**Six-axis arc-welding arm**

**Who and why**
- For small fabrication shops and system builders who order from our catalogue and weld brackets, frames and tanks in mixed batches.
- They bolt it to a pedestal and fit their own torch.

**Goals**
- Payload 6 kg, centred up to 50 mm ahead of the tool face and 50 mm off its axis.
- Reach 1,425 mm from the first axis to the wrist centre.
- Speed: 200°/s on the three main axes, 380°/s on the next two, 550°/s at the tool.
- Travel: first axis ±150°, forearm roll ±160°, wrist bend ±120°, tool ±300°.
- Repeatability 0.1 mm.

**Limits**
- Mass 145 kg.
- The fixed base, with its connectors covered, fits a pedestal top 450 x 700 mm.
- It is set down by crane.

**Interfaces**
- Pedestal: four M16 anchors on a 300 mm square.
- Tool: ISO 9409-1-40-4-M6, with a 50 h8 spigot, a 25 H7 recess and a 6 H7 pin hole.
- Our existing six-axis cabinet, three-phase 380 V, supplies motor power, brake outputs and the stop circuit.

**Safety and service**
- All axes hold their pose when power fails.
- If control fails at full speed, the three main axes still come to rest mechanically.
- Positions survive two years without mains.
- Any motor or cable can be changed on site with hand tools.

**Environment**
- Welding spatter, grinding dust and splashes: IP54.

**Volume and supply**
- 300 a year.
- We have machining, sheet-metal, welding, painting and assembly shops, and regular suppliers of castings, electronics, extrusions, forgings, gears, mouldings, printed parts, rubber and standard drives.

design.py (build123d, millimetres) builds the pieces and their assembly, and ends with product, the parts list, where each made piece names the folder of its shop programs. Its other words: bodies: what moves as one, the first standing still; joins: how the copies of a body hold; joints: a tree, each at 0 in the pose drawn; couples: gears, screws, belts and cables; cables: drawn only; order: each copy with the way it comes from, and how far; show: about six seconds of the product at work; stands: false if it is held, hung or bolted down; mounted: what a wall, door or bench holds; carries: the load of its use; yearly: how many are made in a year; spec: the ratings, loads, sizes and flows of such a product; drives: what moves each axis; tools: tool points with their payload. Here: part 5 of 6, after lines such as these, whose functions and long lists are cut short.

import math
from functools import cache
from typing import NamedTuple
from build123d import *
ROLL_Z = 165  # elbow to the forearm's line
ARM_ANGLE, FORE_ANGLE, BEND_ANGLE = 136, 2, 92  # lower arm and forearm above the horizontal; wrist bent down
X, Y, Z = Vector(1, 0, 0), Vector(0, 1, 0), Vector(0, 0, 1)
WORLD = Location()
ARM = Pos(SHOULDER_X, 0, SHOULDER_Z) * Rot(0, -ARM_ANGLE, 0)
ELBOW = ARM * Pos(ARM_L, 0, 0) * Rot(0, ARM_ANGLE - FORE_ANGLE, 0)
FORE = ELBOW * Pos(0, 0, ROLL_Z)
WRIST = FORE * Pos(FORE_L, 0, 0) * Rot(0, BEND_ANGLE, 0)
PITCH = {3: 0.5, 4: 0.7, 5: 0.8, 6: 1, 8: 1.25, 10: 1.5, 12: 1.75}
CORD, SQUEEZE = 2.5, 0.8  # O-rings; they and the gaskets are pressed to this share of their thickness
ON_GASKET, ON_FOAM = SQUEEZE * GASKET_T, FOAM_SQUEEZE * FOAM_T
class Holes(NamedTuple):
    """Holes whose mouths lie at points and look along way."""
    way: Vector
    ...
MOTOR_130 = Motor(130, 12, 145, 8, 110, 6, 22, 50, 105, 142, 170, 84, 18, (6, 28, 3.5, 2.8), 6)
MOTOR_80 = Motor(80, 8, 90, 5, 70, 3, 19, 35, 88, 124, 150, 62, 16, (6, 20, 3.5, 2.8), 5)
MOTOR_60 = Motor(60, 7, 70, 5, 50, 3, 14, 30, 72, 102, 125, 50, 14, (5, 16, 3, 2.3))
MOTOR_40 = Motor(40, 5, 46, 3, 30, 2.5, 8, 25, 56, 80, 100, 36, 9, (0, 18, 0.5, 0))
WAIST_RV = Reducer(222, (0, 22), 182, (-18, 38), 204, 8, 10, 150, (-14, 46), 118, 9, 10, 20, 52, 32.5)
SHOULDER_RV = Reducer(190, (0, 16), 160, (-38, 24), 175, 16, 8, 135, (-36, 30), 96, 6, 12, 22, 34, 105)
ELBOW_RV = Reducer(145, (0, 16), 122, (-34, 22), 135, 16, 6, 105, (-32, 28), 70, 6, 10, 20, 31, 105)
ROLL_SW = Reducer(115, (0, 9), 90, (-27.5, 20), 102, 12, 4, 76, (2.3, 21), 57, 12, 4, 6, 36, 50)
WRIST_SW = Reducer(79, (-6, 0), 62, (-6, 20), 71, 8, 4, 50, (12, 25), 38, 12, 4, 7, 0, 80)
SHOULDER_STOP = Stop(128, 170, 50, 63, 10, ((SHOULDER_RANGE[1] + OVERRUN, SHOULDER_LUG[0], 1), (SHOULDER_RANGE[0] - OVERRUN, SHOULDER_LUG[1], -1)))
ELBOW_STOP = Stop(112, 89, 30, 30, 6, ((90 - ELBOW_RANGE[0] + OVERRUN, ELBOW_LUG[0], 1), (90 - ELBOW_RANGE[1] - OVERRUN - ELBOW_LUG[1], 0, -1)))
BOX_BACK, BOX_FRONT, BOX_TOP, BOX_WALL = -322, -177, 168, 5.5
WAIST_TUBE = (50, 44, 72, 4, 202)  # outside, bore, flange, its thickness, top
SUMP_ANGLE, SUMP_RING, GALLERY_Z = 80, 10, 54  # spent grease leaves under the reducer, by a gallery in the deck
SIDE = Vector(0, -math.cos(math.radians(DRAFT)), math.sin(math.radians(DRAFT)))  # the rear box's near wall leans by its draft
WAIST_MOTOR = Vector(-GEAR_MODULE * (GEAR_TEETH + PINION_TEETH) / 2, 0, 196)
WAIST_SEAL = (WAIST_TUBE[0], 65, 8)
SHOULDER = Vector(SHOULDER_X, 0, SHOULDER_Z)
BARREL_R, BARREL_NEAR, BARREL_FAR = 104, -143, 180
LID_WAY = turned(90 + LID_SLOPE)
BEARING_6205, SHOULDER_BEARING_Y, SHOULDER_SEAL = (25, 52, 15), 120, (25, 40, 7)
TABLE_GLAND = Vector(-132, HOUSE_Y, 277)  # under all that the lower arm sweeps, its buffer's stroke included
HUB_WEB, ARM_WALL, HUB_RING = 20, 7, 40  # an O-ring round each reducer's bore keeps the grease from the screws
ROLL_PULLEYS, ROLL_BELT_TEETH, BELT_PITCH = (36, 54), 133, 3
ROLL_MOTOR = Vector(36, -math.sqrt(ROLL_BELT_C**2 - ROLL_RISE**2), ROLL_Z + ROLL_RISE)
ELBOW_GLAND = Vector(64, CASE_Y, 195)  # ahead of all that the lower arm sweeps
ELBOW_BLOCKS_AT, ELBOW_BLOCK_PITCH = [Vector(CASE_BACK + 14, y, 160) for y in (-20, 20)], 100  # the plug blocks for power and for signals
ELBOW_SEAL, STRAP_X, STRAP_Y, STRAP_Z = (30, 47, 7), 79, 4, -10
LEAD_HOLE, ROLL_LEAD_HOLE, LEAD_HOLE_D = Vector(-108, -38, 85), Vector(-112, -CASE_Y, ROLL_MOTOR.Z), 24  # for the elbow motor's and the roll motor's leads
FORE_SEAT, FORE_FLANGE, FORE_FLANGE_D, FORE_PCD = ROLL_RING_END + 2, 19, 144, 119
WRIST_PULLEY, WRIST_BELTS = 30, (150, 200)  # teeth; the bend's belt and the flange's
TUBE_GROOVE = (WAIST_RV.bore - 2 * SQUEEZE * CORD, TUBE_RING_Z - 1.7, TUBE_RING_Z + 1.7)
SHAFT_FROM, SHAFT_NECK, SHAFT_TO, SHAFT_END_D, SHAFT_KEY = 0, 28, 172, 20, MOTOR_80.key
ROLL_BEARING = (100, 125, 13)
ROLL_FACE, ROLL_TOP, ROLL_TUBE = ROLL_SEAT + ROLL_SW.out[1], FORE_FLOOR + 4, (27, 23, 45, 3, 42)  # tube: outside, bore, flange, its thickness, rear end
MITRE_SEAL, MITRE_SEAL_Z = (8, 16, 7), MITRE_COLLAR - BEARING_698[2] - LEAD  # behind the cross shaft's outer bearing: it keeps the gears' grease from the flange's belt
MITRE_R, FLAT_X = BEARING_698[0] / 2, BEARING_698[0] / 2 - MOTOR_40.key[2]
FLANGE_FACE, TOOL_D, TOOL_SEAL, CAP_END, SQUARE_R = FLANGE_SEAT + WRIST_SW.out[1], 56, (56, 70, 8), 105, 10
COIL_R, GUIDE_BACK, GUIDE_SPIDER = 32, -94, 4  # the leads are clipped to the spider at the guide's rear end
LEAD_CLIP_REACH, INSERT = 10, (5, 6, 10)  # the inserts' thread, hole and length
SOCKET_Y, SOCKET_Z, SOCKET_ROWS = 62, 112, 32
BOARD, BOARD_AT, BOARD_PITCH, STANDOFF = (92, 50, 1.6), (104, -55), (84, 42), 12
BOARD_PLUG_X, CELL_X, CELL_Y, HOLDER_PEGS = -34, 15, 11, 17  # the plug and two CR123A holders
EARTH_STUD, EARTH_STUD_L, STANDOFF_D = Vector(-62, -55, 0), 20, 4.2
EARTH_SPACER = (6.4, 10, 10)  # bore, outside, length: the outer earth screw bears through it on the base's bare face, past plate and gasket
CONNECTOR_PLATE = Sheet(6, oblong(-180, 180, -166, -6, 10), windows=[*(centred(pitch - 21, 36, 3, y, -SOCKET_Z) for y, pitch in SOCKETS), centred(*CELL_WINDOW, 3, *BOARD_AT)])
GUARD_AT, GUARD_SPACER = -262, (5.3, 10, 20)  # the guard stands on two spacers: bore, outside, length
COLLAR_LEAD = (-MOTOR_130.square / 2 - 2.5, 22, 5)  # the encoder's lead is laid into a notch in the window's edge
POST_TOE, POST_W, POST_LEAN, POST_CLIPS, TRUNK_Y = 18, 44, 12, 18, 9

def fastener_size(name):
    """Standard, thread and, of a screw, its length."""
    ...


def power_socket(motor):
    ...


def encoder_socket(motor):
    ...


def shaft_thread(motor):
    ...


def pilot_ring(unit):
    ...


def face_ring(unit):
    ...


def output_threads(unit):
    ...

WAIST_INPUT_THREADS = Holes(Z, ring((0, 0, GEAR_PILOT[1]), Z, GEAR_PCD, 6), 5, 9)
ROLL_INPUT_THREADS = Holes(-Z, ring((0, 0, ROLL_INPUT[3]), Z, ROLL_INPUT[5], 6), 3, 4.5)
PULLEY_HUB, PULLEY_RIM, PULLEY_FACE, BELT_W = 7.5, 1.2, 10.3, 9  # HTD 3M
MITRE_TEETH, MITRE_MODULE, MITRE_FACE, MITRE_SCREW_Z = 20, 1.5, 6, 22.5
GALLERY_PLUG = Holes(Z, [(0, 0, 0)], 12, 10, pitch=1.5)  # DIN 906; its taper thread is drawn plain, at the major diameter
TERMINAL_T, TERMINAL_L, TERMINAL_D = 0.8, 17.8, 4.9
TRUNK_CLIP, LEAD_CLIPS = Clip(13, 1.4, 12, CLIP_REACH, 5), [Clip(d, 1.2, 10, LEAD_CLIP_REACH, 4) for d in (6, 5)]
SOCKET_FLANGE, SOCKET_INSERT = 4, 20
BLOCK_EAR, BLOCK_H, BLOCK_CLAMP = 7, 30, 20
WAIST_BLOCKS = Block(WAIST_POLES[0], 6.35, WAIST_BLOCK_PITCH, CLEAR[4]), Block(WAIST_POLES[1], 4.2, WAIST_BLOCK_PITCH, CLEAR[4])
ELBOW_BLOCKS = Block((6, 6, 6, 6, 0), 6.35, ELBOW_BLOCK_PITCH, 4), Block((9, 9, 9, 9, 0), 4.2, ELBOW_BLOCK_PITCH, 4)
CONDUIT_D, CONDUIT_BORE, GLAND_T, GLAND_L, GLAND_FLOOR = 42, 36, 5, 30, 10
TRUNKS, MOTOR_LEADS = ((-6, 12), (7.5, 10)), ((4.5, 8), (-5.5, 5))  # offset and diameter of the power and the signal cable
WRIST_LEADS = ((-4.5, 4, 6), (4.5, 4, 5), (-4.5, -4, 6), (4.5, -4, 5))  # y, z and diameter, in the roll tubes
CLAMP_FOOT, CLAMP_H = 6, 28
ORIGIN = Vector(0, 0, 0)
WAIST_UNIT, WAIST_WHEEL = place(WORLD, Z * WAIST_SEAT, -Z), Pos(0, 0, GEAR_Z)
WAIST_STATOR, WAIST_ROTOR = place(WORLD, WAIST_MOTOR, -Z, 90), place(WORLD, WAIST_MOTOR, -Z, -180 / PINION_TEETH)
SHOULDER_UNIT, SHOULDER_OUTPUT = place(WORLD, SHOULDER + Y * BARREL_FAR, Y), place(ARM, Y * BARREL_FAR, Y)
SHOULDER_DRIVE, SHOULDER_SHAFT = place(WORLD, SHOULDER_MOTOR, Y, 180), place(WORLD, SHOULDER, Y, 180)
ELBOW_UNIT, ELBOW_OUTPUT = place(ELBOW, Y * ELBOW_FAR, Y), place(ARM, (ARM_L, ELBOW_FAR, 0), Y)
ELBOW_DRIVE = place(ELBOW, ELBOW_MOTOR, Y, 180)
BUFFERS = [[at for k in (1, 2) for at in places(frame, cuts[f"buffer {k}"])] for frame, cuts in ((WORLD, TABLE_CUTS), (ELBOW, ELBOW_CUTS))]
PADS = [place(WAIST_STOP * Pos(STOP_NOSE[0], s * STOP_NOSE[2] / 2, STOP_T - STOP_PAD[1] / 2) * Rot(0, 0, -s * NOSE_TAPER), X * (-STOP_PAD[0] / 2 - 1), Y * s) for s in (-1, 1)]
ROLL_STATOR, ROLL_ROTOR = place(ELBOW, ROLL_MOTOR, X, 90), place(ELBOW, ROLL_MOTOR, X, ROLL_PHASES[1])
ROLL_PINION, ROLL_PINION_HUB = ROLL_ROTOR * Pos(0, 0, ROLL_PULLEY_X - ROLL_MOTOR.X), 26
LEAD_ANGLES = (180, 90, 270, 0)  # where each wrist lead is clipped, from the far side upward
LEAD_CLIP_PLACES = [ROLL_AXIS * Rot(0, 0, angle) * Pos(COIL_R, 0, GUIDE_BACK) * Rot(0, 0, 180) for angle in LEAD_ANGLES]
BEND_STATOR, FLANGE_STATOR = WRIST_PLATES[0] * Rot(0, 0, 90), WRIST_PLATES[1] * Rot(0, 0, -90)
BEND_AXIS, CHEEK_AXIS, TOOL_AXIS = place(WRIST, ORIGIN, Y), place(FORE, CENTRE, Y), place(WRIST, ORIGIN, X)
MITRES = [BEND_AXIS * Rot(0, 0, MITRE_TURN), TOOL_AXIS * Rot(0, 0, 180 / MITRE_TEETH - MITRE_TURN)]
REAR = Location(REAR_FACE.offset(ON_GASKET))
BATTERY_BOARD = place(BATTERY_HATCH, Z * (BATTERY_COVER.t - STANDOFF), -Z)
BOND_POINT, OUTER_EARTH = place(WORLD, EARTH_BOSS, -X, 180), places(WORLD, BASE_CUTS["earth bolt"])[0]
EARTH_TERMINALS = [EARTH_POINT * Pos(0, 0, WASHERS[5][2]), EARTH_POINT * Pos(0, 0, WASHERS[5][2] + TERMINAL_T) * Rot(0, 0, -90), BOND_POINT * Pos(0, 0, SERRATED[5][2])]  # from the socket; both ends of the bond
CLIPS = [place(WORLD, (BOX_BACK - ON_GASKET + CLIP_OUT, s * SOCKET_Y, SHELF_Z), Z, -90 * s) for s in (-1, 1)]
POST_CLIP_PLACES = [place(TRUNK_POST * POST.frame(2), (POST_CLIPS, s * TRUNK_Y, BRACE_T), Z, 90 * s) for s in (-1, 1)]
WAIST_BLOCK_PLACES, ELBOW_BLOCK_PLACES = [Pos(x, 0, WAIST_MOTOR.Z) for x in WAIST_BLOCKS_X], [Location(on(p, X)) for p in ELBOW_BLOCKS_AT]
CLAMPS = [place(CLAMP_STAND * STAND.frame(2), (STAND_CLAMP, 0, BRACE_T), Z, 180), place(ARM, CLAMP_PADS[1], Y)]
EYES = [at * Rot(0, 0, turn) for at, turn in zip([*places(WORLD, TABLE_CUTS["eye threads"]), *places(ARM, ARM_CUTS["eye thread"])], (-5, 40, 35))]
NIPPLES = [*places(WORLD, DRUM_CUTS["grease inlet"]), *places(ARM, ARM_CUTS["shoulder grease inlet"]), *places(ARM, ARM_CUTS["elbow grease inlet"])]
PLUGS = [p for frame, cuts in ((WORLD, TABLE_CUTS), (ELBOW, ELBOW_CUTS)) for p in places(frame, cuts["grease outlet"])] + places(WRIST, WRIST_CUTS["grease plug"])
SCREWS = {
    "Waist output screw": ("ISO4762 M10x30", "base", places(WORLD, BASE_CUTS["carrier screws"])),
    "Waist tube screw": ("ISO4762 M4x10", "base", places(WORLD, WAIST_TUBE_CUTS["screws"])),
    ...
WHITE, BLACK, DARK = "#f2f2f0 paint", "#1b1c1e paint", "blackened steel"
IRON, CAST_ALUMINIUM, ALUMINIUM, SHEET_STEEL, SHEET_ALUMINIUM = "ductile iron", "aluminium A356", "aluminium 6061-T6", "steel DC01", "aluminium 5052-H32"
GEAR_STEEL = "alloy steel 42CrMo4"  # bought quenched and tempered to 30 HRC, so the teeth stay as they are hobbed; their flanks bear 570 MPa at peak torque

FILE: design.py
# The foundry delivers the aluminium castings heat-treated to T6 and the base stress-relieved; their programs have no such step
MADE = {
    "Base": (IRON, WHITE), "Waist drum": (CAST_ALUMINIUM, WHITE), "Turntable": (CAST_ALUMINIUM, WHITE), "Lower arm": (CAST_ALUMINIUM, WHITE), "Elbow housing": (CAST_ALUMINIUM, WHITE),
    "Forearm": (CAST_ALUMINIUM, WHITE), "Side cover": (CAST_ALUMINIUM, WHITE), "Wrist body": (CAST_ALUMINIUM, WHITE),
    "Shoulder cover": ("PC-ABS", "#1b1c1e plastic"), "Elbow cover": ("PC-ABS", "#1b1c1e plastic"),
    "Waist tube": ("steel C45", "steel"), "Waist gear": (GEAR_STEEL, "steel"), "Waist pinion": (GEAR_STEEL, "steel"), "Pinion washer": ("steel C45", DARK),
    "Shoulder coupling": ("steel C45", DARK), "Shoulder shaft": ("steel C45", "steel"), "Mitre shaft": ("steel C45", "steel"), "Tool flange": ("steel C45", DARK),
    "Roll flange": (ALUMINIUM, "aluminium"), "Roll tube": ("acetal (POM)", "white plastic"), "Bend hub": ("steel C45", DARK), "Bearing cap": (ALUMINIUM, "aluminium"), "Bearing sleeve": (ALUMINIUM, "aluminium"),
    "Flange cap": (ALUMINIUM, WHITE), "Waist stop": ("mild steel S235", DARK), "Stop pad": ("rubber NBR", "black rubber"),
    "Bottom cover": (SHEET_ALUMINIUM, WHITE), "Connector plate": (SHEET_ALUMINIUM, BLACK), "Battery cover": (SHEET_ALUMINIUM, BLACK), "Connector hood": (SHEET_STEEL, BLACK), "Stop guard": (SHEET_STEEL, BLACK), "Turntable lid": (SHEET_ALUMINIUM, WHITE),
    "Elbow lid": (SHEET_ALUMINIUM, WHITE), "Belt cover": (SHEET_STEEL, BLACK), "Motor box": (SHEET_STEEL, BLACK), "Motor box floor": (SHEET_STEEL, BLACK), "Motor plate": (SHEET_STEEL, "zinc steel"),
    "Rating plate": (SHEET_ALUMINIUM, "aluminium"), "Zero mark": (SHEET_ALUMINIUM, "aluminium"), "Cover gasket": ("rubber NBR", "white rubber"), "Battery board": ("FR4", "green plastic"),
    "Trunk bracket": (SHEET_STEEL, "zinc steel"), "Plate gasket": ("rubber NBR", "black rubber"), "Battery gasket": ("rubber NBR", "black rubber"), "Motor collar": ("rubber NBR", "black rubber"),
    **{f"{name} gasket": ("foam", "black rubber" if name in ("Bottom", "Belt") else "white rubber") for name in ("Bottom", "Turntable", "Elbow", "Belt")},
    "Roll spacer": ("steel C45", DARK), "Roll hub": (ALUMINIUM, "aluminium"), "Roll ring": ("steel C45", WHITE), "Shoulder pointer": ("brass C260", "brass"),
    "Trunk post": (SHEET_ALUMINIUM, "aluminium"), "Clamp stand": (SHEET_ALUMINIUM, "aluminium"), "Waist liner": ("PA12", "white plastic"), "Coil guide": ("PA12", "white plastic"),
}


def vec(v):
    return [round(c, 4) for c in v]


def spot(frame, at=ORIGIN):
    return vec((frame * Pos(at)).position)


def heading(frame, way=Z):
    return vec((frame * Pos(way)).position - frame.position)


def threads(*groups, male=False):
    return [{"male": male, "d": holes.d, "pitch": holes.pitch or PITCH[holes.d], "from": vec(p), "to": vec(Vector(p) - holes.way * holes.depth)} for holes in groups for p in holes.points]


def bought(name, material, finish, grams, *tapped_holes, male=False):
    return {"bought": name, "material": material, "finish": finish, "grams": grams} | ({"threads": threads(*tapped_holes, male=male)} if tapped_holes else {})


def motor_pieces(joint, motor, rating, grams):
    name = f"AC servo motor {rating}, flange {motor.square}, with thermal protector, 24 V brake and 17-bit absolute encoder"
    return {
        f"{joint} stator": bought(name, "steel", BLACK, grams[0]),
        f"{joint} rotor": bought(name, "steel", "steel", grams[1], *([shaft_thread(motor)] if motor.end_thread else [])),
        f"{joint} brake": bought(name, "steel", BLACK, grams[2]),
        f"{joint} encoder": bought(name, "plastic", "#9c1c18 plastic", grams[3]),
    }


def reducer_pieces(joint, unit, name, grams, finish="steel", *input_threads):
    return {
        f"{joint} reducer case": bought(name, "steel", finish, grams[0]),
        f"{joint} reducer output": bought(name, "steel", finish, grams[1], output_threads(unit)),
        f"{joint} reducer input": bought(name, "steel", "steel", grams[2], *input_threads),
    }


def seal(size, kind, grams):
    return bought("rotary shaft seal {} x {} x {}, type {}".format(*size, kind), "rubber", "black rubber", grams)


def key(size, grams):
    return bought(f"parallel key DIN6885 A {size[0]} x {size[0]} x {size[1]}, steel C45", "steel", "steel", grams)


def belt(teeth):
    return bought(f"timing belt round-tooth 3 mm, 9 wide, endless, {teeth * BELT_PITCH} long, {teeth} teeth", "rubber", "black rubber", round(0.059 * teeth, 1)) | {"flexible": True}


def plug_block(block, rating, grams):
    name = "plug block with cable clamp, keyed and latched plugs of {} poles, pitch {:g}, {}".format(" + ".join(str(n) for n in block.poles if n), block.pitch, rating)
    inserts = [Holes(-Z, [Y * s * block.screws / 2 for s in (-1, 1)], block.hole, BLOCK_EAR)] if block in ELBOW_BLOCKS else []
    return bought(name, "PA6", "black plastic", grams, *inserts)


def clip(size, grams):
    return bought(f"nylon P-clip {size.d} mm, {size.width} wide, M{size.screw}, black", "PA6", "black plastic", grams)


def bearing(piece, name, outer, inner):
    return {f"{piece} bearing {part} ring": bought(name, "bearing steel", "ground steel", grams) for part, grams in (("outer", outer), ("inner", inner))}


def buffer(stop, finish, grams):
    name = f"stop buffer {stop.d} x {stop.length}, polyurethane 90 Shore A, one stud M{stop.stud} x {2 * stop.stud}"
    return bought(name, "rubber", finish, grams, Holes(Z, [ORIGIN], stop.stud, 2 * stop.stud), male=True)


def hub_thread(way, z, hub, bore):
    return Holes(way, [way * hub / 2 + Z * z], 4, (hub - bore) / 2)


LARGE_MOTOR, WRIST_MOTOR = ("1.5 kW, 4.8 N m, 5000 rpm", (4600, 1500, 1200, 300)), ("100 W, 0.32 N m, 6000 rpm", (350, 90, 170, 60))
BEND_REDUCER = "strain wave reducer, flat unit 17 with a sealed input shaft on its own bearings, 80 to 1, 22 N m, with crossed roller bearing"
BOUGHT = {
    **motor_pieces("Waist", MOTOR_130, *LARGE_MOTOR),
    **motor_pieces("Shoulder", MOTOR_130, *LARGE_MOTOR),
    **motor_pieces("Elbow", MOTOR_80, "750 W, 2.4 N m, 5000 rpm", (1700, 550, 600, 150)),
    **motor_pieces("Roll", MOTOR_60, "400 W, 1.27 N m, 6000 rpm", (900, 280, 400, 100)),
    **motor_pieces("Bend", MOTOR_40, *WRIST_MOTOR),
    **motor_pieces("Flange", MOTOR_40, *WRIST_MOTOR),
    **reducer_pieces("Waist", WAIST_RV, "cycloidal reducer, hollow, size 50C, 32.5 to 1, 490 N m, with main bearing", (6300, 7700, 600), "steel", WAIST_INPUT_THREADS),
    **reducer_pieces("Shoulder", SHOULDER_RV, "cycloidal reducer, size 40E, 105 to 1, 412 N m, with main bearing", (3700, 5400, 200), WHITE),
    **reducer_pieces("Elbow", ELBOW_RV, "cycloidal reducer, size 20E, 105 to 1, 167 N m, with main bearing", (1900, 2450, 350), WHITE),
    **reducer_pieces("Roll", ROLL_SW, "strain wave reducer, hollow unit 25, 50 to 1, 39 N m, bore 29", (1428, 420, 200), "steel", ROLL_INPUT_THREADS),
    **reducer_pieces("Bend", WRIST_SW, BEND_REDUCER, (400, 180, 40)),
    "Bend bearing outer ring": bought(BEND_REDUCER, "bearing steel", "ground steel", 3), "Bend bearing inner ring": bought(BEND_REDUCER, "bearing steel", "ground steel", 2), "Bend seal": bought(BEND_REDUCER, "rubber", "black rubber", 1.5),
    **reducer_pieces("Flange", WRIST_SW, "strain wave reducer, flat unit 17, 50 to 1, 16 N m, with crossed roller bearing", (400, 180, 25)),
    **{f"{joint} case ring": {"bought": f"ORING {pilot_ring(unit):g}x{CORD}"} for joint, unit in (("Waist", WAIST_RV), ("Shoulder", SHOULDER_RV), ("Elbow", ELBOW_RV))},
    **{f"{joint} face ring": {"bought": f"ORING {face_ring(unit):g}x{CORD}"} for joint, unit in (("Waist", WAIST_RV), ("Shoulder", SHOULDER_RV), ("Elbow", ELBOW_RV))},
    "Waist tube ring": {"bought": f"ORING {TUBE_GROOVE[0]:g}x{CORD}"}, "Waist motor ring": {"bought": f"ORING {MOTOR_130.pilot}x{CORD}"}, "Hub ring": {"bought": f"ORING {HUB_RING}x{CORD}"},
    "Sump ring": {"bought": f"ORING {SUMP_RING}x{CORD}"},
    "Waist seal": seal(WAIST_SEAL, "A, nbr", 22), "Shoulder seal": seal(SHOULDER_SEAL, "A, fkm", 11.8), "Elbow seal": seal(ELBOW_SEAL, "A, fkm", 16), "Flange seal": seal(TOOL_SEAL, "AS, nbr", 23),
    "Mitre seal": seal(MITRE_SEAL, "A, fkm", 2.4),
    "Long key": key(MOTOR_130.key, 7.5), "Shaft key": key(SHAFT_KEY, 5.3), "Elbow key": key(MOTOR_80.key, 5.3), "Roll key": key(MOTOR_60.key, 2.9),
    "Roll belt": belt(ROLL_BELT_TEETH), "Bend belt": belt(WRIST_BELTS[0]), "Flange belt": belt(WRIST_BELTS[1]),
    "Roll wheel": bought("timing pulley HTD 3M, 54 teeth, 9 mm belt, one flange, bore 29, six bolt holes", "aluminium", "aluminium", 38),
    "Roll pulley": bought("timing pulley HTD 3M, 36 teeth, 9 mm belt, flange at the hub, bore 14 with keyway", "aluminium", "aluminium", 33, hub_thread(Y, PULLEY_HUB / 2, ROLL_PINION_HUB, MOTOR_60.shaft)),
    **{name: bought(f"timing pulley HTD 3M, 30 teeth, 9 mm belt, flange {side} the hub, bore 8", "aluminium", "aluminium", 22, hub_thread(X, PULLEY_HUB / 2, 20, MOTOR_40.shaft))
       for name, side in (("Wrist pulley", "opposite"), ("Wrist wheel", "at"))},
    "Mitre gear": bought("mitre gear, module 1.5, 20 teeth, bore 8, hardened steel", "hardened steel", "steel", 38, hub_thread(X, MITRE_SCREW_Z, 20, 2 * MITRE_R)),
    **bearing("Shaft", "ball bearing 6205-2RS C3, 25 x 52 x 15", 80, 48), **bearing("Mitre", "ball bearing 698-2RS C3, 8 x 19 x 6", 4.7, 2.5),
    **bearing("Cheek", "ball bearing 6806-2RS C3, 30 x 42 x 7", 15, 10), **bearing("Gear", "ball bearing 6816 C3, 80 x 100 x 10", 89, 63),
    **bearing("Roll", "crossed roller bearing {} x {} x {}, sealed, preloaded, static 51 kN".format(*ROLL_BEARING), 195, 205),
    "Shaft circlip": bought("shaft circlip DIN 471 25 x 1.2, groove 23.9 x 1.3", "spring steel", "blackened spring steel", 1.8) | {"flexible": True},
    "Bore circlip": bought("bore circlip DIN 472 52 x 2, groove 55 x 2.15", "spring steel", "blackened spring steel", 8.2) | {"flexible": True},
    "Dowel": {"bought": "ISO2338 10x24"}, "Standoff": {"bought": f"STANDOFF M3x{STANDOFF}"}, "Clinch nut": {"bought": "CLINCH M4"}, "Earth stud": {"bought": f"STUD M5x{EARTH_STUD_L}"},
    "Earth terminal": bought("crimp ring terminal M5, blue, 1.5-2.5 mm2", "copper", "blue plastic", 0.9),
    "Bond lock washer": bought("serrated lock washer DIN 6798 A 5.3, zinc-plated", "spring steel", "zinc steel", 0.25), "Earth lock washer": bought("serrated lock washer DIN 6798 A 6.4, zinc-plated", "spring steel", "zinc steel", 0.35),
    "Earth spacer": bought(f"brass round spacer M6 x {EARTH_SPACER[2]}, plain, outside {EARTH_SPACER[1]}", "brass", "brass", 3.9),
    "Guard spacer": bought(f"aluminium round spacer M5 x {GUARD_SPACER[2]}, plain, outside {GUARD_SPACER[1]}", "aluminium", "aluminium", 3),
    "Trunk clip": clip(TRUNK_CLIP, 1.4), "Power lead clip": clip(LEAD_CLIPS[0], 0.6), "Signal lead clip": clip(LEAD_CLIPS[1], 0.55), "Guide insert": {"bought": f"INSERT M{INSERT[0]}x{INSERT[2]}"},
    "Plug ring": bought("sealing ring DIN 7603 A 10 x 14 x 1, aluminium", "aluminium", "aluminium", 0.2),
    "Elbow input ring": bought("sealing ring DIN 7603 A 5 x 9 x 1, copper", "copper", "copper", 0.4),
    "Lifting eye": bought("eye bolt DIN580 M12, 340 kg, steel C15E, zinc-plated", "steel", "zinc steel", 163, Holes(Z, [ORIGIN], 12, 20.5), male=True),
    "Grease plug": bought("screw plug DIN908 M10x1, steel, hexagon socket 5", "steel", WHITE, 7.3, Holes(Z, [ORIGIN], 10, 8, pitch=1), male=True),
    "Gallery plug": bought("taper screw plug DIN906 M12x1.5, steel, hexagon socket 6", "steel", "zinc steel", 6.9) | {"threads": [threads(GALLERY_PLUG, male=True)[0] | {"taper": "1:16"}]},
    "Grease nipple": bought("grease nipple M10x1, DIN 71412 A, straight", "steel", "zinc steel", 6.8, Holes(Z, [ORIGIN], 10, 5.5, pitch=1), male=True),
    "Shoulder buffer": buffer(SHOULDER_STOP, "black rubber", 195), "Elbow buffer": buffer(ELBOW_STOP, "white rubber", 38),
    "Power socket": bought("heavy-duty connector, size 16 B, bulkhead housing, 40 contacts and earth, 250 V, 16 A", "zinc", "grey paint", 260),
    "Signal socket": bought("heavy-duty connector, size 10 B, bulkhead housing, 42 contacts and screen, 50 V, 5 A", "zinc", "grey paint", 210),
    **{f"{name} socket gasket": bought(f"flange gasket for a bulkhead housing of size {size} B, NBR", "rubber", "black rubber", 2.5) for name, size in (("Power", 16), ("Signal", 10))},
    "Waist plug block": plug_block(WAIST_BLOCKS[0], "400 V, 25 A", 120), "Waist signal block": plug_block(WAIST_BLOCKS[1], "screened, 50 V, 5 A", 78),
    "Elbow plug block": plug_block(ELBOW_BLOCKS[0], "400 V, 25 A", 90), "Elbow signal block": plug_block(ELBOW_BLOCKS[1], "screened, 50 V, 5 A", 65),
    "Conduit gland": bought("flange fitting for corrugated conduit 42, bore 36, polyamide", "PA6", "black plastic", 36),
    "Gland insert": bought("slit sealing insert for a 36 bore, two cables of 12 and 10", "rubber", "black rubber", 15),
    "Gland gasket": bought("flat gasket for the flange fitting of corrugated conduit 42, NBR", "rubber", "black rubber", 4),
    "Lead grommet": bought("slit cable entry grommet for a 24 hole, two cables", "rubber", "black rubber", 6),
    "Roll grommet": bought("slit cable entry grommet for a 23 hole, four cables", "rubber", "black rubber", 5),
    "Conduit clamp": bought("clamp for corrugated conduit 42, polyamide", "PA6", "light grey plastic", 34),
}
PAINTED = ("Turntable lid", "Elbow lid", "Shoulder case", "Elbow case", "Shoulder output", "Elbow output", "Forearm", "Near cover", "Far cover", "Flange cap", "Elbow block", "Guide")
PLATED = ("Belt cover", "Box", "Rating plate", "Shoulder mark", "Elbow mark", "Bend mark", "Bond", "Socket", "Battery cover", "Clamp", "Low clamp")
FINISHES = {f"{name} screw": {"finish": finish} for names, finish in ((PAINTED, WHITE), (PLATED, "zinc steel"), (["Earth"], "brass")) for name in names}
FASTENERS = {name: {"bought": size} | FINISHES.get(name, {}) for name, (size, _, _) in SCREWS.items()}


def copies(*names):
    """Names of copies: "Dowel" is the first, ("Dowel", 1, 2) those numbered, and a set of screws all of it."""
    out = []
    for name in names:
        name, *numbers = (name, *range(1, len(SCREWS[name][2]) + 1 if name in SCREWS else 2)) if isinstance(name, str) else name
        out += [f"{name}-{k}" for k in numbers]
    return out


def motor_case(joint):
    return [f"{joint} {part}" for part in ("stator", "brake", "encoder")]


BODIES = {
    "base": ["Base", "Waist tube", "Waist liner", "Waist tube ring", "Trunk bracket", ("Trunk clip", 1, 2), "Bottom cover", "Connector plate", "Power socket", "Signal socket", "Earth stud", ("Earth terminal", 1, 2, 3), "Battery cover",
             "Bond lock washer", "Earth spacer", "Earth lock washer", ("Guard spacer", 1, 2),
             ("Standoff", 1, 2, 3, 4), "Battery board", "Connector hood", "Rating plate", "Waist stop", "Stop guard", ("Stop pad", 1, 2),
             "Waist reducer output", "Waist face ring", ("Sump ring", 1, 2, 3), "Gallery plug", "Bottom gasket", "Plate gasket", "Battery gasket", "Power socket gasket", "Signal socket gasket"],
    "turntable": ["Turntable", "Waist drum", "Waist reducer case", "Waist case ring", "Gear bearing outer ring", "Waist seal", "Waist motor ring", *motor_case("Waist"), "Waist plug block", "Waist signal block", ("Dowel", 1, 2),
                  "Trunk post", ("Trunk clip", 3, 4), "Gland insert", "Turntable gasket", "Turntable lid", *motor_case("Shoulder"), "Shoulder seal",
                  "Shaft bearing outer ring", "Bore circlip", "Shoulder reducer case", "Shoulder case ring", "Motor collar", "Shoulder cover", ("Shoulder buffer", 1, 2), "Gland gasket", "Conduit gland", ("Lifting eye", 1, 2), "Grease nipple", "Grease plug", "Plug ring"],
    "waist gear": ["Waist gear", "Waist reducer input", "Gear bearing inner ring"],
    "waist rotor": ["Waist rotor", "Long key", "Waist pinion", "Pinion washer"],
    "shoulder rotor": ["Shoulder rotor", ("Long key", 2), "Shoulder coupling", "Shoulder shaft", ("Shaft key", 1, 2), "Shaft bearing inner ring", "Shaft circlip", "Shoulder reducer input"],
    "lower arm": ["Lower arm", "Shoulder reducer output", "Shoulder face ring", "Elbow reducer output", "Elbow face ring", ("Hub ring", 1, 2), "Zero mark", "Shoulder pointer", "Clamp stand", ("Conduit clamp", 1, 2), ("Lifting eye", 3), ("Grease nipple", 2, 3)],
    "elbow": ["Elbow housing", "Elbow reducer case", "Elbow case ring", "Elbow seal", *motor_case("Elbow"), "Elbow cover", ("Lead grommet", 1, 2), "Elbow plug block", "Elbow signal block", "Elbow gasket", "Elbow lid",
              "Roll reducer case", *motor_case("Roll"), "Roll belt", "Belt gasket", "Belt cover", "Motor box", "Motor box floor",
              "Roll ring", "Roll bearing outer ring", "Coil guide", ("Guide insert", 1, 2), ("Power lead clip", 1, 2), ("Signal lead clip", 1, 2), ("Gland insert", 2),
              ("Clinch nut", 1, 2), ("Elbow buffer", 1, 2), ("Gland gasket", 2), ("Conduit gland", 2), ("Grease plug", 2), ("Plug ring", 2)],
    "elbow rotor": ["Elbow rotor", "Elbow key", "Elbow reducer input", "Elbow input ring"],
    "roll input": ["Roll reducer input", "Roll wheel"],
    "roll rotor": ["Roll rotor", "Roll key", "Roll pulley"],
    "forearm": ["Forearm", "Roll reducer output", "Roll spacer", "Roll hub", "Roll bearing inner ring", "Roll flange", ("Roll tube", 1, 2), "Roll grommet",
                ("Cover gasket", 1, 2), ("Side cover", 1, 2), ("Motor plate", 1, 2), *motor_case("Bend"), *motor_case("Flange"), "Bend belt", "Flange belt",
                "Bend reducer case", "Bend bearing outer ring", "Bend seal", "Bearing cap", "Cheek bearing outer ring", ("Zero mark", 2)],
    "bend rotor": ["Bend rotor", "Wrist pulley"],
    "bend input": ["Bend reducer input", ("Bend bearing inner ring", 1, 2), "Wrist wheel"],
    "flange rotor": ["Flange rotor", ("Wrist pulley", 2)],
    "wrist": ["Wrist body", "Bend reducer output", ("Bend bearing outer ring", 2), "Bend hub", "Mitre seal", "Cheek bearing inner ring", "Bearing sleeve", ("Mitre bearing outer ring", 1, 2, 3, 4), "Flange reducer case", "Flange cap", "Flange seal", ("Grease plug", 3), ("Plug ring", 3)],
    "cross shaft": ["Mitre shaft", "Mitre gear", ("Mitre bearing inner ring", 1, 2), ("Wrist wheel", 2)],
    "flange input": [("Mitre shaft", 2), ("Mitre gear", 2), ("Mitre bearing inner ring", 3, 4), "Flange reducer input"],
    "flange": ["Tool flange", "Flange reducer output"],
}


def hinge(name, base, moves, frame, way=Z, span=None):
    return {"name": name, "type": "hinge", "on": base, "moves": moves, "at": spot(frame), "axis": heading(frame, way)} | ({"range": list(span)} if span else {})


def geared(follows, drive, ratio, joint, driver):
    return {"follows": follows, "drive": drive, "ratio": ratio, "between": copies(f"{joint} reducer input", f"{joint} reducer {driver}"), "unit": True}


def drive(joint, rated, peak, speed):
    return {"joint": joint.lower(), "by": copies(f"{joint} stator", f"{joint} rotor"), "rated": rated, "peak": peak, "speed": speed, "brake": True}


def put(frame, way, travel, *names):
    return {"put": [c for name in names for c in ([name] if name[0] == "@" else copies(name))], "from": heading(frame, way), "travel": travel}


def first(*names):
    return {"put": copies(*names)}


def screwed(*sets):
    """A step for each set of screws, washers or nuts, which come in along their own axis."""
    return [put(SCREWS[name][2][0], Z, (fastener_size(SCREWS[name][0])[2] or 10) + 4, name) for name in sets]


def swung_in(name, aside):
    """A step for each screw of a set that is brought in from the side before it is driven."""
    size, _, spots = SCREWS[name]
    return [{"put": [copy], "path": [heading(at, Z * (fastener_size(size)[2] + 10)), vec(aside(at.position))]} for copy, at in zip(copies(name), spots)]


def group(name, *steps):
    return {"group": name, "steps": list(steps)}


def motor_unit(joint):
    return first(*motor_case(joint), f"{joint} rotor")


def reducer_unit(joint):
    return [f"{joint} reducer {part}" for part in ("case", "output", "input")]


def ringed(joint, unit):
    return [first(*reducer_unit(joint)), put(unit, -Z, 50, f"{joint} case ring"), put(unit, Z, 5, f"{joint} face ring")]


def mitre_bearing(k):
    return ("Mitre bearing outer ring", k), ("Mitre bearing inner ring", k)


def mitre_cartridge(k, housing, *before):
    """The steps that build a mitre shaft into its housing. Each bearing is pressed on by its inner ring, while its outer ring slides."""
    axis = MITRES[k - 1]
    return [first(housing), *before, put(axis, Z, 55, f"@mitre shaft {k}"), put(axis, -Z, 24, *mitre_bearing(2 * k - 1)), put(axis, -Z, 18, ("Mitre gear", k))]


def plugged(k):
    return [put(PLUGS[k - 1], Z, 5, ("Plug ring", k)), put(PLUGS[k - 1], Z, 15, ("Grease plug", k))]


def belted_motor(joint, k, way):
    """The belt goes on with the motor's pulley and slides onto its wheel as the motor goes in; the motor is then pulled back in its slots by a spring balance."""
    name = joint.lower()
    return [group(f"{name} pulley", first(("Wrist pulley", k)), put(FORE, -way, 22, f"{joint} belt")),
            group(f"{name} motor", motor_unit(joint), put(FORE, way, 30, ("Motor plate", k)), *screwed(f"{joint} motor screw"), put(FORE, way, 25, f"@{name} pulley"), *screwed(f"{joint} motor pulley screw"))]


# The turntable, the strain wave units and the wrist's flanges are laid in face sealant, and the harness is drawn in as each joint is closed; neither has a step
ORDER = [
    group("waist motor", motor_unit("Waist"), put(WAIST_ROTOR, Z, 55, "Waist motor ring"), put(WAIST_ROTOR, X, 10, "Long key"), put(WAIST_ROTOR, Z, 45, "Waist pinion"), put(WAIST_ROTOR, Z, 5, "Pinion washer"), *screwed("Pinion screw")),
    group("waist reducer", *ringed("Waist", WAIST_UNIT), put(WORLD, Z, 10, "Waist gear"), *screwed("Waist gear screw"),
          put(WORLD, Z, 12, "Gear bearing outer ring", "Gear bearing inner ring")),
    group("turning body", first("Waist drum"), put(WORLD, Z, 25, "Waist seal"), put(NIPPLES[0], Z, 20, "Grease nipple"), put(WORLD, -Z, 60, "@waist reducer"), *screwed("Waist case screw"),
          put(WORLD, Z, 20, "Waist plug block", "Waist signal block"), *screwed("Waist block screw"), put(WORLD, Z, 15, ("Dowel", 1, 2)), put(WORLD, Z, 40, "Turntable"), *screwed("Turntable screw")),
    first("Base"), put(WORLD, Z, 120, "Deck plug", ("Sump ring", 1, 2, 3)), put(WORLD, Y, 12, "Gallery plug"),
    put(WORLD, Z, 120, "@turning body"), *screwed("Waist output screw"),
    put(WORLD, Z, 330, "@waist motor"), *screwed("Waist motor screw"),
    group("waist tube", first("Waist tube"), put(WORLD, Z, 140, "Waist tube ring")),
    put(WORLD, -Z, 205, "@waist tube"), *screwed("Waist tube screw"),
    put(WORLD, Z, 165, "Waist liner"),
    group("trunk post", first("Trunk post"), put(WORLD, -X, 10, ("Trunk clip", 3, 4)), *screwed("Post clip washer", "Post clip screw", "Post clip nut")),
    put(WORLD, Z, 25, "@trunk post"), *screwed("Post screw"),
    group("trunk bracket", first("Trunk bracket"), put(WORLD, Z, 10, ("Trunk clip", 1, 2)), *screwed("Clip washer", "Clip screw", "Clip nut")),
    group("connector plate", first("Connector plate"), put(REAR, Z, 18, "Earth stud"), put(REAR, Z, 5, "Power socket gasket", "Signal socket gasket"), put(REAR, Z, 25, "Power socket", "Signal socket"),
          *screwed("Socket screw", "Earth washer"), put(REAR, -Z, 18, "Earth terminal"), put(REAR, -Z, 18, ("Earth terminal", 2)), *screwed("Earth nut"),
          put(REAR, -Z, 25, "@trunk bracket"), *screwed("Bracket screw")),
    put(REAR, Z, 10, "Plate gasket"), put(REAR, Z, 65, "@connector plate"), *screwed("Connector plate screw"),
    put(OUTER_EARTH, Z, 12, "Earth spacer"), put(OUTER_EARTH, Z, 5, "Earth lock washer"), *screwed("Earth screw"),
    put(WORLD, -X, 140, "Bond lock washer"), put(WORLD, -X, 140, ("Earth terminal", 3)), *screwed("Bond washer", "Bond screw"),
    put(WORLD, -Z, 10, "Bottom gasket"), put(WORLD, -Z, 10, "Bottom cover"), *screwed("Bottom cover screw"),
    group("battery", first("Battery cover"), put(REAR, Z, 14, ("Standoff", 1, 2, 3, 4)), put(REAR, -Z, 15, "Battery board"), *screwed("Board screw")),
    put(REAR, Z, 10, "Battery gasket"), put(REAR, Z, 40, "@battery"), *screwed("Battery cover screw"),
    put(WORLD, Z, 85, "Connector hood"), *screwed("Hood screw"),
    put(WORLD, SIDE, 5, "Rating plate"), *screwed("Rating plate screw"),
    group("waist stop", first("Waist stop"), *[put(at, Z, 5, ("Stop pad", k)) for k, at in enumerate(PADS, 1)]),
    {"put": ["@waist stop"], "path": [[0, 0, 3], [-70, 0, 0], [0, 0, 60]]}, *screwed("Waist stop screw"),
    put(WORLD, Z, 10, ("Guard spacer", 1, 2)), put(WORLD, Z, 50, "Stop guard"), *screwed("Guard screw"),
    group("shoulder shaft", first("Shoulder shaft"), put(WORLD, -Y, 150, "Shaft bearing outer ring", "Shaft bearing inner ring"), put(WORLD, -Y, 135, "Shaft circlip"), put(SHOULDER_SHAFT, X, 10, ("Shaft key", 2))),
    put(WORLD, Y, 80, "Shoulder seal"), put(WORLD, Y, 200, "@shoulder shaft"), put(WORLD, Y, 50, "Bore circlip"),
    {"put": ["Shaft key-1"], "path": [[-10, 0, 0], [0, -170, 0]]},
    group("shoulder motor", motor_unit("Shoulder"), put(SHOULDER_DRIVE, X, 10, ("Long key", 2)), put(SHOULDER_DRIVE, Z, 45, "Shoulder coupling"), *screwed("Coupling screw")),
    put(WORLD, -Y, 165, "@shoulder motor"), *screwed("Shoulder motor screw", "Coupling shaft screw"),
    group("shoulder reducer", *ringed("Shoulder", SHOULDER_UNIT)),
    put(WORLD, Y, 45, "@shoulder reducer"), *screwed("Shoulder case screw", "Shoulder input screw"),
    *[put(at, Z, 25, ("Shoulder buffer", k)) for k, at in enumerate(BUFFERS[0], 1)],
    *plugged(1), put(WORLD, Z, 25, ("Lifting eye", 1, 2)), *screwed("Near blanking screw", "Far blanking screw"),
    put(WORLD, Y, 10, "Gland gasket"), put(WORLD, Y, 10, "Conduit gland"), *screwed("Turntable gland screw"), put(WORLD, Y, 40, "Gland insert"),
    put(WORLD, -Y, 100, "Motor collar"), put(WORLD, -Y, 100, "Shoulder cover"), *screwed("Shoulder cover washer", "Shoulder cover screw"),
    put(WORLD, LID_WAY, 10, "Turntable gasket"), put(WORLD, LID_WAY, 10, "Turntable lid"), *screwed("Turntable lid screw"),
    group("clamp stand", first("Clamp stand"), put(CLAMPS[0], Z, 10, "Conduit clamp"), *screwed("Low clamp screw", "Low clamp nut")),
    group("lower arm", first("Lower arm"), put(ARM, -Y, 10, "Zero mark", ("Hub ring", 1, 2)), put(ARM, -Z, 10, "Shoulder pointer"), *screwed("Elbow mark screw", "Shoulder mark screw"), put(EYES[2], Z, 25, ("Lifting eye", 3)),
          put(ARM, Y, 10, "@clamp stand"), put(ARM, Y, 10, ("Conduit clamp", 2)), *screwed("Stand screw", "Clamp screw"), put(ARM, Y, 90, ("Grease nipple", 2, 3))),
    put(WORLD, Y, 25, "@lower arm"), *screwed("Shoulder output washer", "Shoulder output screw"),
    group("elbow motor", motor_unit("Elbow"), put(ELBOW_DRIVE, X, 10, "Elbow key")),
    group("elbow reducer", *ringed("Elbow", ELBOW_UNIT)),
    group("roll reducer", first(*reducer_unit("Roll")), put(FORE, -X, 10, "Roll wheel"), *screwed("Roll wheel screw")),
    group("roll hub", first("Roll hub"), put(FORE, X, 20, "Roll bearing outer ring", "Roll bearing inner ring")),
    group("coil guide", first("Coil guide"), put(FORE, Y, 12, ("Guide insert", 1, 2)),
          *[{"put": copies((f"{('Power', 'Signal')[n % 2]} lead clip", 1 + n // 2)), "path": [heading(at, way) for way in (Z * 12, X * 12, Z * 165)]} for n, at in enumerate(LEAD_CLIP_PLACES)],
          *screwed("Lead clip washer", "Lead clip screw", "Lead clip nut")),
    group("roll motor", motor_unit("Roll"), put(ROLL_ROTOR, X, 10, "Roll key"), put(ROLL_ROTOR, Z, 30, "Roll pulley"), *screwed("Roll pulley screw")),
    group("motor box", first("Motor box"), put(ELBOW, -Z, 5, "Motor box floor"), put(ELBOW, -X, 5, ("Clinch nut", 1, 2))),

    group("elbow", first("Elbow housing"), put(ELBOW, Y, 75, "Elbow seal"), put(ELBOW, -Y, 45, "@elbow motor"), *screwed("Elbow motor screw"), put(ELBOW, Y, 110, "@elbow reducer"), *screwed("Elbow case screw"),
          put(ELBOW, Y, 45, "Elbow input ring"), *screwed("Elbow input screw"),
          *[put(at, Z, 15, ("Elbow buffer", k)) for k, at in enumerate(BUFFERS[1], 1)], *plugged(2), put(ELBOW, -Z, 14, "Lead grommet"), put(ELBOW, -Y, 14, ("Lead grommet", 2)),
          put(FORE, X, 225, "@coil guide"), *screwed("Guide screw"),
          first("Roll belt") | {"in_place": "threaded"},  # through its tunnel; wheel and pulley then enter it with their open sides
          put(FORE, X, 95, "@roll reducer"), *screwed("Roll case screw"), put(FORE, X, 10, "Roll spacer"), put(FORE, X, 20, "@roll hub"), *screwed("Roll output screw"),
          put(FORE, X, 20, "Roll ring"), *screwed("Roll ring screw"), put(FORE, X, 10, "Roll flange"), *screwed("Roll hub screw"), put(FORE, X, 110, "Roll tube"),
          put(FORE, X, 10, ("Roll tube", 2)), *screwed("Roll tube screw"), put(FORE, X, 14, "Roll grommet"),
          put(FORE, -X, 45, "@roll motor"), *screwed("Roll motor washer", "Roll motor screw", "Roll motor nut"), put(FORE, X, 10, "Belt gasket"), put(FORE, X, 10, "Belt cover"), *screwed("Belt cover screw"),
          *[{"put": copies(name), "path": [heading(ELBOW, X * 45), heading(ELBOW, Y * -at.Y), heading(ELBOW, Z * 145)]} for name, at in zip(("Elbow plug block", "Elbow signal block"), ELBOW_BLOCKS_AT)],
          *screwed("Elbow block screw"), put(ELBOW, Y, 10, ("Gland gasket", 2)), put(ELBOW, Y, 10, ("Conduit gland", 2)), *screwed("Elbow gland screw"), put(ELBOW, Y, 40, ("Gland insert", 2)),
          put(ELBOW, -Y, 175, "@motor box"), *screwed("Box screw", "Box foot screw"), put(ELBOW, -Y, 210, "Elbow cover"), *screwed("Front strap washer", "Front strap screw", "Rear strap washer", "Rear strap screw"),
          put(ELBOW, Z, 10, "Elbow gasket"), put(ELBOW, Z, 10, "Elbow lid"), *screwed("Elbow lid screw")),
    put(WORLD, -Y, 25, "@elbow"), *screwed("Elbow output washer", "Elbow output screw"),
    *[group(f"mitre shaft {k}", first(("Mitre shaft", k)), put(MITRES[k - 1], -Z, 50, *mitre_bearing(2 * k))) for k in (1, 2)],
    group("cross shaft", *mitre_cartridge(1, "Bend hub", put(BEND_AXIS, Z, 16, "Mitre seal")), *screwed("Cross shaft gear screw"), put(FORE, Y, 30, "Cheek bearing outer ring", "Cheek bearing inner ring"),
          put(FORE, Y, 25, ("Wrist wheel", 2)), *screwed("Cross shaft pulley screw")),
    group("flange shaft", *mitre_cartridge(2, "Bearing sleeve"), *screwed("Flange input gear screw")),
    group("flange cap", first("Flange cap"), put(WRIST, -X, 45, "Flange seal")),
    *belted_motor("Bend", 1, -Y), *belted_motor("Flange", 2, Y),
    group("bend reducer", first(*reducer_unit("Bend"), ("Bend bearing outer ring", 1, 2), ("Bend bearing inner ring", 1, 2), "Bend seal"), put(FORE, -Y, 25, "Wrist wheel"), *screwed("Bend input pulley screw")),
    put(FORE, X, 115, "Forearm"), *swung_in("Forearm screw", lambda p: p - Vector(spot(FORE, X * (FORE_SEAT + FORE_FLANGE)))),
    put(FORE, X, 120, "Wrist body"), put(FORE, -Y, 45, "@bend reducer"), *screwed("Bend case screw", "Bend output screw"),
    put(WRIST, X, 60, "@flange shaft"), put(WRIST, X, 20, *reducer_unit("Flange")), *screwed("Flange case screw", "Flange input screw"), put(WRIST, X, 10, "Tool flange"), *screwed("Flange output screw"),
    put(WRIST, X, 55, "@flange cap"), *screwed("Flange cap screw"), *plugged(3),
    put(FORE, Y, 60, "@cross shaft"), *screwed("Bend hub screw"), put(FORE, Y, 40, "Bearing cap"), *screwed("Bearing cap screw"),
    put(FORE, -Y, 120, "@bend motor"), *screwed("Near plate washer", "Near plate screw"), put(FORE, Y, 120, "@flange motor"), *screwed("Far plate washer", "Far plate screw"),
    put(FORE, -Y, 20, "Cover gasket"), put(FORE, -Y, 20, "Side cover"), *screwed("Near cover screw"), put(FORE, Y, 20, ("Cover gasket", 2)), put(FORE, Y, 20, ("Side cover", 2)), *screwed("Far cover screw"),
    put(FORE, X, 10, ("Zero mark", 2)), *screwed("Bend mark screw"),
]
JOINS = [
    *[(("Dowel", k), "Waist drum", "press") for k in (1, 2)],
    *[(("Standoff", k), "Battery cover", "press") for k in (1, 2, 3, 4)],
    ("Earth stud", "Connector plate", "press"),
    ("Motor box floor", "Motor box", "weld"),
    *[(("Clinch nut", k), "Motor box", "press") for k in (1, 2)],
    *[(("Stop pad", k), "Waist stop", "glue") for k in (1, 2)],
    ("Waist seal", "Waist drum", "press"), ("Shoulder seal", "Turntable", "press"), ("Elbow seal", "Elbow housing", "press"), ("Flange seal", "Flange cap", "press"), ("Mitre seal", "Bend hub", "press"),
    *[(("Gland insert", k), ("Conduit gland", k), "press") for k in (1, 2)],
    *[(("Guide insert", k), "Coil guide", "press") for k in (1, 2)],
    ("Waist liner", "Waist tube", "snap"), ("Roll bearing inner ring", "Roll hub", "press"),
    ("Lead grommet", "Elbow housing", "press"), (("Lead grommet", 2), "Elbow housing", "press"), ("Roll grommet", ("Roll tube", 2), "press"),
    ("Shaft bearing inner ring", "Shoulder shaft", "press"),
    ("Gear bearing inner ring", "Waist gear", "press"), ("Shaft circlip", "Shoulder shaft", "snap"), ("Bore circlip", "Turntable", "snap"),
    ("Cheek bearing inner ring", "Bend hub", "press"),
    *[(("Mitre bearing inner ring", k), ("Mitre shaft", (k + 1) // 2), "press") for k in (1, 2, 3, 4)],
]
ELBOW_POSE = FORE_ANGLE - ARM_ANGLE + 90


# ---------------------------------------------------------------- the harness
def run(body, frame, *stations):
    """A cable's way through one link: points, each with the way that it heads."""
    return [[body, spot(frame, Vector(at)), heading(frame, Vector(way).normalized())] for at, way in stations]


def cable(d, finish, *runs):
    return {"d": d, "finish": finish, "through": [station for part in runs for station in part]}


def waist_plug(kind, k):
    """The mouth of a plug; kind 0 is power, kind 1 signals."""
    return spot(WAIST_BLOCK_PLACES[kind], WAIST_BLOCKS[kind].mouth(k))


def elbow_plug(kind, k):
    return spot(ELBOW_BLOCK_PLACES[kind], ELBOW_BLOCKS[kind].mouth(k))


POWER, SIGNAL = JACKETS = "orange plastic", "green plastic"
SOCKET_BACK, BOND_WIRE = BOX_BACK - ON_GASKET - CONNECTOR_PLATE.t + SOCKET_INSERT, "#9ab82a plastic"


def through(frame, size, way):
    """The two stations of a cable in a clip."""
    return [(Vector(spot(frame, Z * size.r)) + way * (s * size.width / 2), way) for s in (-1, 1)]


def barrel_of(terminal):
    return spot(terminal, (TERMINAL_L - 4, 0, 2))


def base_trunk(kind, *loop):
    """From its socket through its clip on the plate, up the lined tube to its clip on the post, and in a fixed loop to its block's clamp. Between the clips 635 lie free to take the waist's twist,
    270 degrees a metre: the trunks are torsion cable, made for 360."""
    side = 2 * kind - 1
    return cable(TRUNK_CLIP.d, JACKETS[kind],
                 run("base", WORLD, ((SOCKET_BACK, SOCKET_Y * side, SOCKET_Z - 7), X), *through(CLIPS[kind], TRUNK_CLIP, X), ((-219, 49 * side, 71), (0.46, -0.38 * side, -0.8)),
                     ((-165, 25 * side, 27), (0.92, -0.24 * side, -0.32)), ((-66, 12 * side, 16), X), ((4, TRUNK_Y * side, 70), Z), ((0, TRUNK_Y * side, WAIST_TUBE[4]), Z)),
                 run("turntable", WORLD, *through(POST_CLIP_PLACES[kind], TRUNK_CLIP, Z), *loop, (waist_plug(kind, 2), -Z)))


def conduit_way(aside=0):
    """From the turntable's gland in a loop, 800 long, round the shoulder, and along the lower arm; then a free loop, 860 long, that stays clear of the arm. Neither bends tighter than three diameters
    over its joint's range. A trunk lies aside from its middle."""
    def along(*stations):
        return [(Vector(at) + (Vector(way).cross(Y) + Z * 1e-6).normalized() * aside, way) for at, way in stations]

    low, top = ((spot(ARM.inverse() * at, Z * CLAMP_H), heading(ARM.inverse() * at, X)) for at in CLAMPS)
    return [*run("turntable", WORLD, *along((TABLE_GLAND + Y * GLAND_FLOOR, Y), (TABLE_GLAND + Y * GLAND_L, Y), ((-38, 419, 224), (0.76, 0.64, -0.1)))),
            *run("lower arm", WORLD, *along(((174, 446, 317), (0.5, -0.42, 0.76)))),
            *run("lower arm", ARM, *along(low, top, ((488, 358, 15), (0.7, 0.4, 0.58)))),
            *run("elbow", ELBOW, *along(((-93, 376, 105), (0.14, -0.07, 1)), ((35, 272, 224), (0.55, -0.83, -0.12)), (ELBOW_GLAND + Y * GLAND_L, -Y), (ELBOW_GLAND + Y * GLAND_FLOOR, -Y)))]


def arm_trunk(kind, out, *over_guide):
    """It is drawn in from the elbow, plugs first: at the waist it ends in one small plug for each motor, on tails of different lengths."""
    dz, d = TRUNKS[kind]
    return cable(d, JACKETS[kind], run("turntable", WORLD, (waist_plug(kind, 4), Z), *out, (TABLE_GLAND + Vector(0, -6, dz), Y)), conduit_way(dz),
                 run("elbow", ELBOW, (ELBOW_GLAND + Vector(0, -6, dz), -Y), *over_guide, (elbow_plug(kind, 4), -X)))


COIL_X, COIL_PITCH, COIL_TURNS = -80, 26, 3
COIL = [*((COIL_X + k * COIL_PITCH / 4, COIL_R, 0.13, 0) for k in range(4 * COIL_TURNS - 1)), (-7, 31, 0.25, 0.15), (9, 20, 0.9, 0.5)]  # each quarter turn after the clip: x, radius, lean forward, lean inward


def wrist_lead(n, entry, *last):
    """From its plug to its clip, in a loose coil inside the guide, through the roll reducer's bore and the grommet that grips it, to a wrist motor. Between clip and grommet 890 lie free to take the roll's twist."""
    (y, z, d), kind = WRIST_LEADS[n], n % 2
    spokes = [Y.rotate(Axis.X, LEAD_ANGLES[n] + 90 * k) for k in range(len(COIL) + 1)]
    coil = [(Vector(x, 0, ROLL_Z) + out * r, X.cross(out) + X * forward - out * inward) for out, (x, r, forward, inward) in zip(spokes[1:], COIL)]
    clipped = through(ELBOW.inverse() * LEAD_CLIP_PLACES[n], LEAD_CLIPS[kind], X.cross(spokes[0]))
    return cable(d, JACKETS[kind], run("elbow", ELBOW, (elbow_plug(kind, 3 - n // 2), X), *entry, *clipped, *coil, ((ROLL_TUBE[4] + 8, -y, ROLL_Z - z), X)),
                 run("forearm", FORE, ((ROLL_TOP, -z, y), X), ((238, y, z), X), ((290, y, z), X), *last, (WRIST_SOCKETS[n], X)))


WRIST_SOCKETS = [(FORE.inverse() * stator * Pos(socket(MOTOR_40))).position - X * back for stator in (BEND_STATOR, FLANGE_STATOR) for socket, back in ((power_socket, 6.75), (encoder_socket, 5.4))]
SHOULDER_PLUGS = [Vector(spot(SHOULDER_DRIVE, socket(MOTOR_130) + X * MOTOR_130.socket / 2)) for socket in (power_socket, encoder_socket)]
COLLAR_HOLE = SHOULDER + Vector(COLLAR_LEAD[0], BARREL_NEAR, COLLAR_LEAD[1])
HARNESS = [
    base_trunk(0, ((46, -4, 428), (1, 0.15, -0.04)), ((78, 3, 350), (-0.62, -0.24, -0.75))),
    base_trunk(1, ((40, 32, 428), (0.88, 0.48, -0.03)), ((85, 40, 363), (-0.12, -0.38, -0.92))),
    cable(3, "red plastic", run("base", WORLD, (spot(BATTERY_BOARD, (BOARD_PLUG_X, 0, BOARD[2] + 7)), X), ((BOX_BACK + 60, 100, 55), (0.6, 0.8, 0)), ((BOX_BACK + 90, 128, 84), Z),
                                ((BOX_BACK + 60, 106, SOCKET_Z), (-0.8, -0.6, 0)), ((SOCKET_BACK, 85, SOCKET_Z), -X))),  # long enough to lay the battery cover aside
    cable(3, BOND_WIRE, run("base", WORLD, (barrel_of(EARTH_TERMINALS[0]), Z), ((-304, -74, 85), (0.75, -0.65, 0.1)), ((-288, -92, 101), Z), ((SOCKET_BACK, -92, SOCKET_Z + 5), -X))),
    cable(3, BOND_WIRE, run("base", WORLD, (barrel_of(EARTH_TERMINALS[1]), Y), ((-296, -16, 46), (0.6, 0.75, -0.28)), ((-250, 45, 34), (0.5, 0.85, 0.1)), (barrel_of(EARTH_TERMINALS[2]), Y))),
    cable(9, POWER, run("turntable", WORLD, (waist_plug(0, 0), Z), ((5, -62, 276), (-1, -0.25, 0)), ((WAIST_MOTOR.X + 13.5, -74, 257), -X))),
    cable(5, SIGNAL, run("turntable", WORLD, (waist_plug(1, 0), Z), ((31, -64, 307), (-0.8, -0.1, 0.6)), ((WAIST_MOTOR.X + 10.8, -52, 352), -X))),
    cable(9, POWER, run("turntable", WORLD, (waist_plug(0, 1), Z), ((39, -54, 305), (-0.4, -0.47, 0.8)), ((24, -90, 363), (0.1, -0.5, 0.86)), (SHOULDER_PLUGS[0] - X * 27, X), (SHOULDER_PLUGS[0], X))),
    cable(5, SIGNAL, run("turntable", WORLD, (waist_plug(1, 1), Z), ((76, -52, 329), (-0.26, -0.25, 0.93)), ((88, -77, 408), (0.57, -0.54, 0.62)), (COLLAR_HOLE + Y * 19, -Y), (COLLAR_HOLE - Y * 8, -Y),
                         (SHOULDER_PLUGS[1] + Vector(-15, 19, 3), (-0.23, -0.95, -0.19)), (SHOULDER_PLUGS[1], X))),
    arm_trunk(0, [((3, 56, 288), (-0.88, 0.47, 0.05)), ((-83, 84, 275), (-0.95, 0.26, -0.15))],
              ((33, 23, 202), (-0.83, -0.35, 0.44)), ((-12, 1, 222), (-0.93, -0.33, 0.17)), ((-91, -14, 219), (-0.88, -0.21, -0.44))),
    arm_trunk(1, [((27, 61, 309), (-0.92, 0.35, 0.15)), ((-83, 84, 294), (-0.93, 0.26, -0.25))], ((27, 34, 218), (-0.94, 0.16, 0.31)), ((-83, 33, 210), (-1, -0.05, -0.11))),
    cable(CONDUIT_D, "black plastic", conduit_way()),
    cable(8, POWER, run("elbow", ELBOW, (elbow_plug(0, 0), X), ((-131, -22, 124), (1, -0.24, -0.14)), (LEAD_HOLE + Vector(0, MOTOR_LEADS[0][0], 9), -Z), (LEAD_HOLE + Vector(0, MOTOR_LEADS[0][0], -10), -Z),
                        ((-76, -37, 40), (0.93, -0.34, -0.16)), ((-47, -68, 40), (0.18, -1, -0.06)), ((-48, -96, 12), -Z))),
    cable(5, SIGNAL, run("elbow", ELBOW, (elbow_plug(1, 0), X), ((-130, -9, 119), (0.1, -1, -0.2)), ((-124, -29, 115), (0.5, -0.85, -0.15)), (LEAD_HOLE + Vector(0, MOTOR_LEADS[1][0], 9), -Z),
                         (LEAD_HOLE + Vector(0, MOTOR_LEADS[1][0], -20), -Z), ((-82, -46, 30), (0.9, -0.1, -0.3)), ((-56, -70, 24), -Y), ((-54, -160, 26), -Y), ((-43, -182, 9.6), (0.55, 0, -0.83)))),
    cable(8, POWER, run("elbow", ELBOW, (elbow_plug(0, 1), X), ((-120, -36, 162), (0.35, -0.36, 0.87)), (ROLL_LEAD_HOLE + Vector(0, 8, MOTOR_LEADS[0][0]), -Y), (ROLL_LEAD_HOLE + Vector(0, -4, MOTOR_LEADS[0][0]), -Y),
                        ((-81, -114, 207), (0.88, -0.21, 0.42)), ((-55, -122, 214), (0.93, -0.34, 0.1)), ((-16.5, ROLL_MOTOR.Y, 214), X))),
    cable(5, SIGNAL, run("elbow", ELBOW, (elbow_plug(1, 1), X), ((-122, -8, 134), (0.32, -0.95, 0)), ((-113, -36, 148), (0.09, -0.63, 0.77)), (ROLL_LEAD_HOLE + Vector(0, 8, MOTOR_LEADS[1][0]), -Y),
                         (ROLL_LEAD_HOLE + Vector(0, -14, MOTOR_LEADS[1][0]), -Y), ((-113, -118, 189), (0.1, -0.6, 0.8)), ((-84.4, ROLL_MOTOR.Y, 209), X))),
    wrist_lead(0, [((-125, -17, 189), (0.83, 0.1, 0.55)), ((-102, -23, 192), (0.82, -0.42, -0.39))], ((385, -12, 38), X), ((435, -16, 38), X)),
    wrist_lead(1, [((-126, 26, 180), (0.94, 0.2, 0.29)), ((-102, 24, 190), (0.84, -0.39, 0.37))], ((385, 32, 38), X), ((435, 36, 38), X)),
    wrist_lead(2, [((-125, -22, 152), (0.91, -0.24, -0.35)), ((-101, -24, 140), (0.83, 0.37, -0.42))]),
    wrist_lead(3, [((-124, 17, 143), (0.87, 0, -0.49)), ((-102, 23, 140), (0.85, 0.37, 0.38))], ((335, -2, -26), (1, -0.5, -0.3))),
]

product = {
    "name": "Six-axis arc-welding arm, 6 kg, 1,425 mm",
    "yearly": 300,
    "pieces": {name: {"folder": name.lower().replace(" ", "_"), "material": material, "finish": finish} for name, (material, finish) in MADE.items()} | BOUGHT | FASTENERS,
    "bodies": {body: copies(*names, *[name for name, (_, holder, _) in SCREWS.items() if holder == body]) for body, names in BODIES.items()},
    "joins": [[*copies(a, b), how] for a, b, how in JOINS],
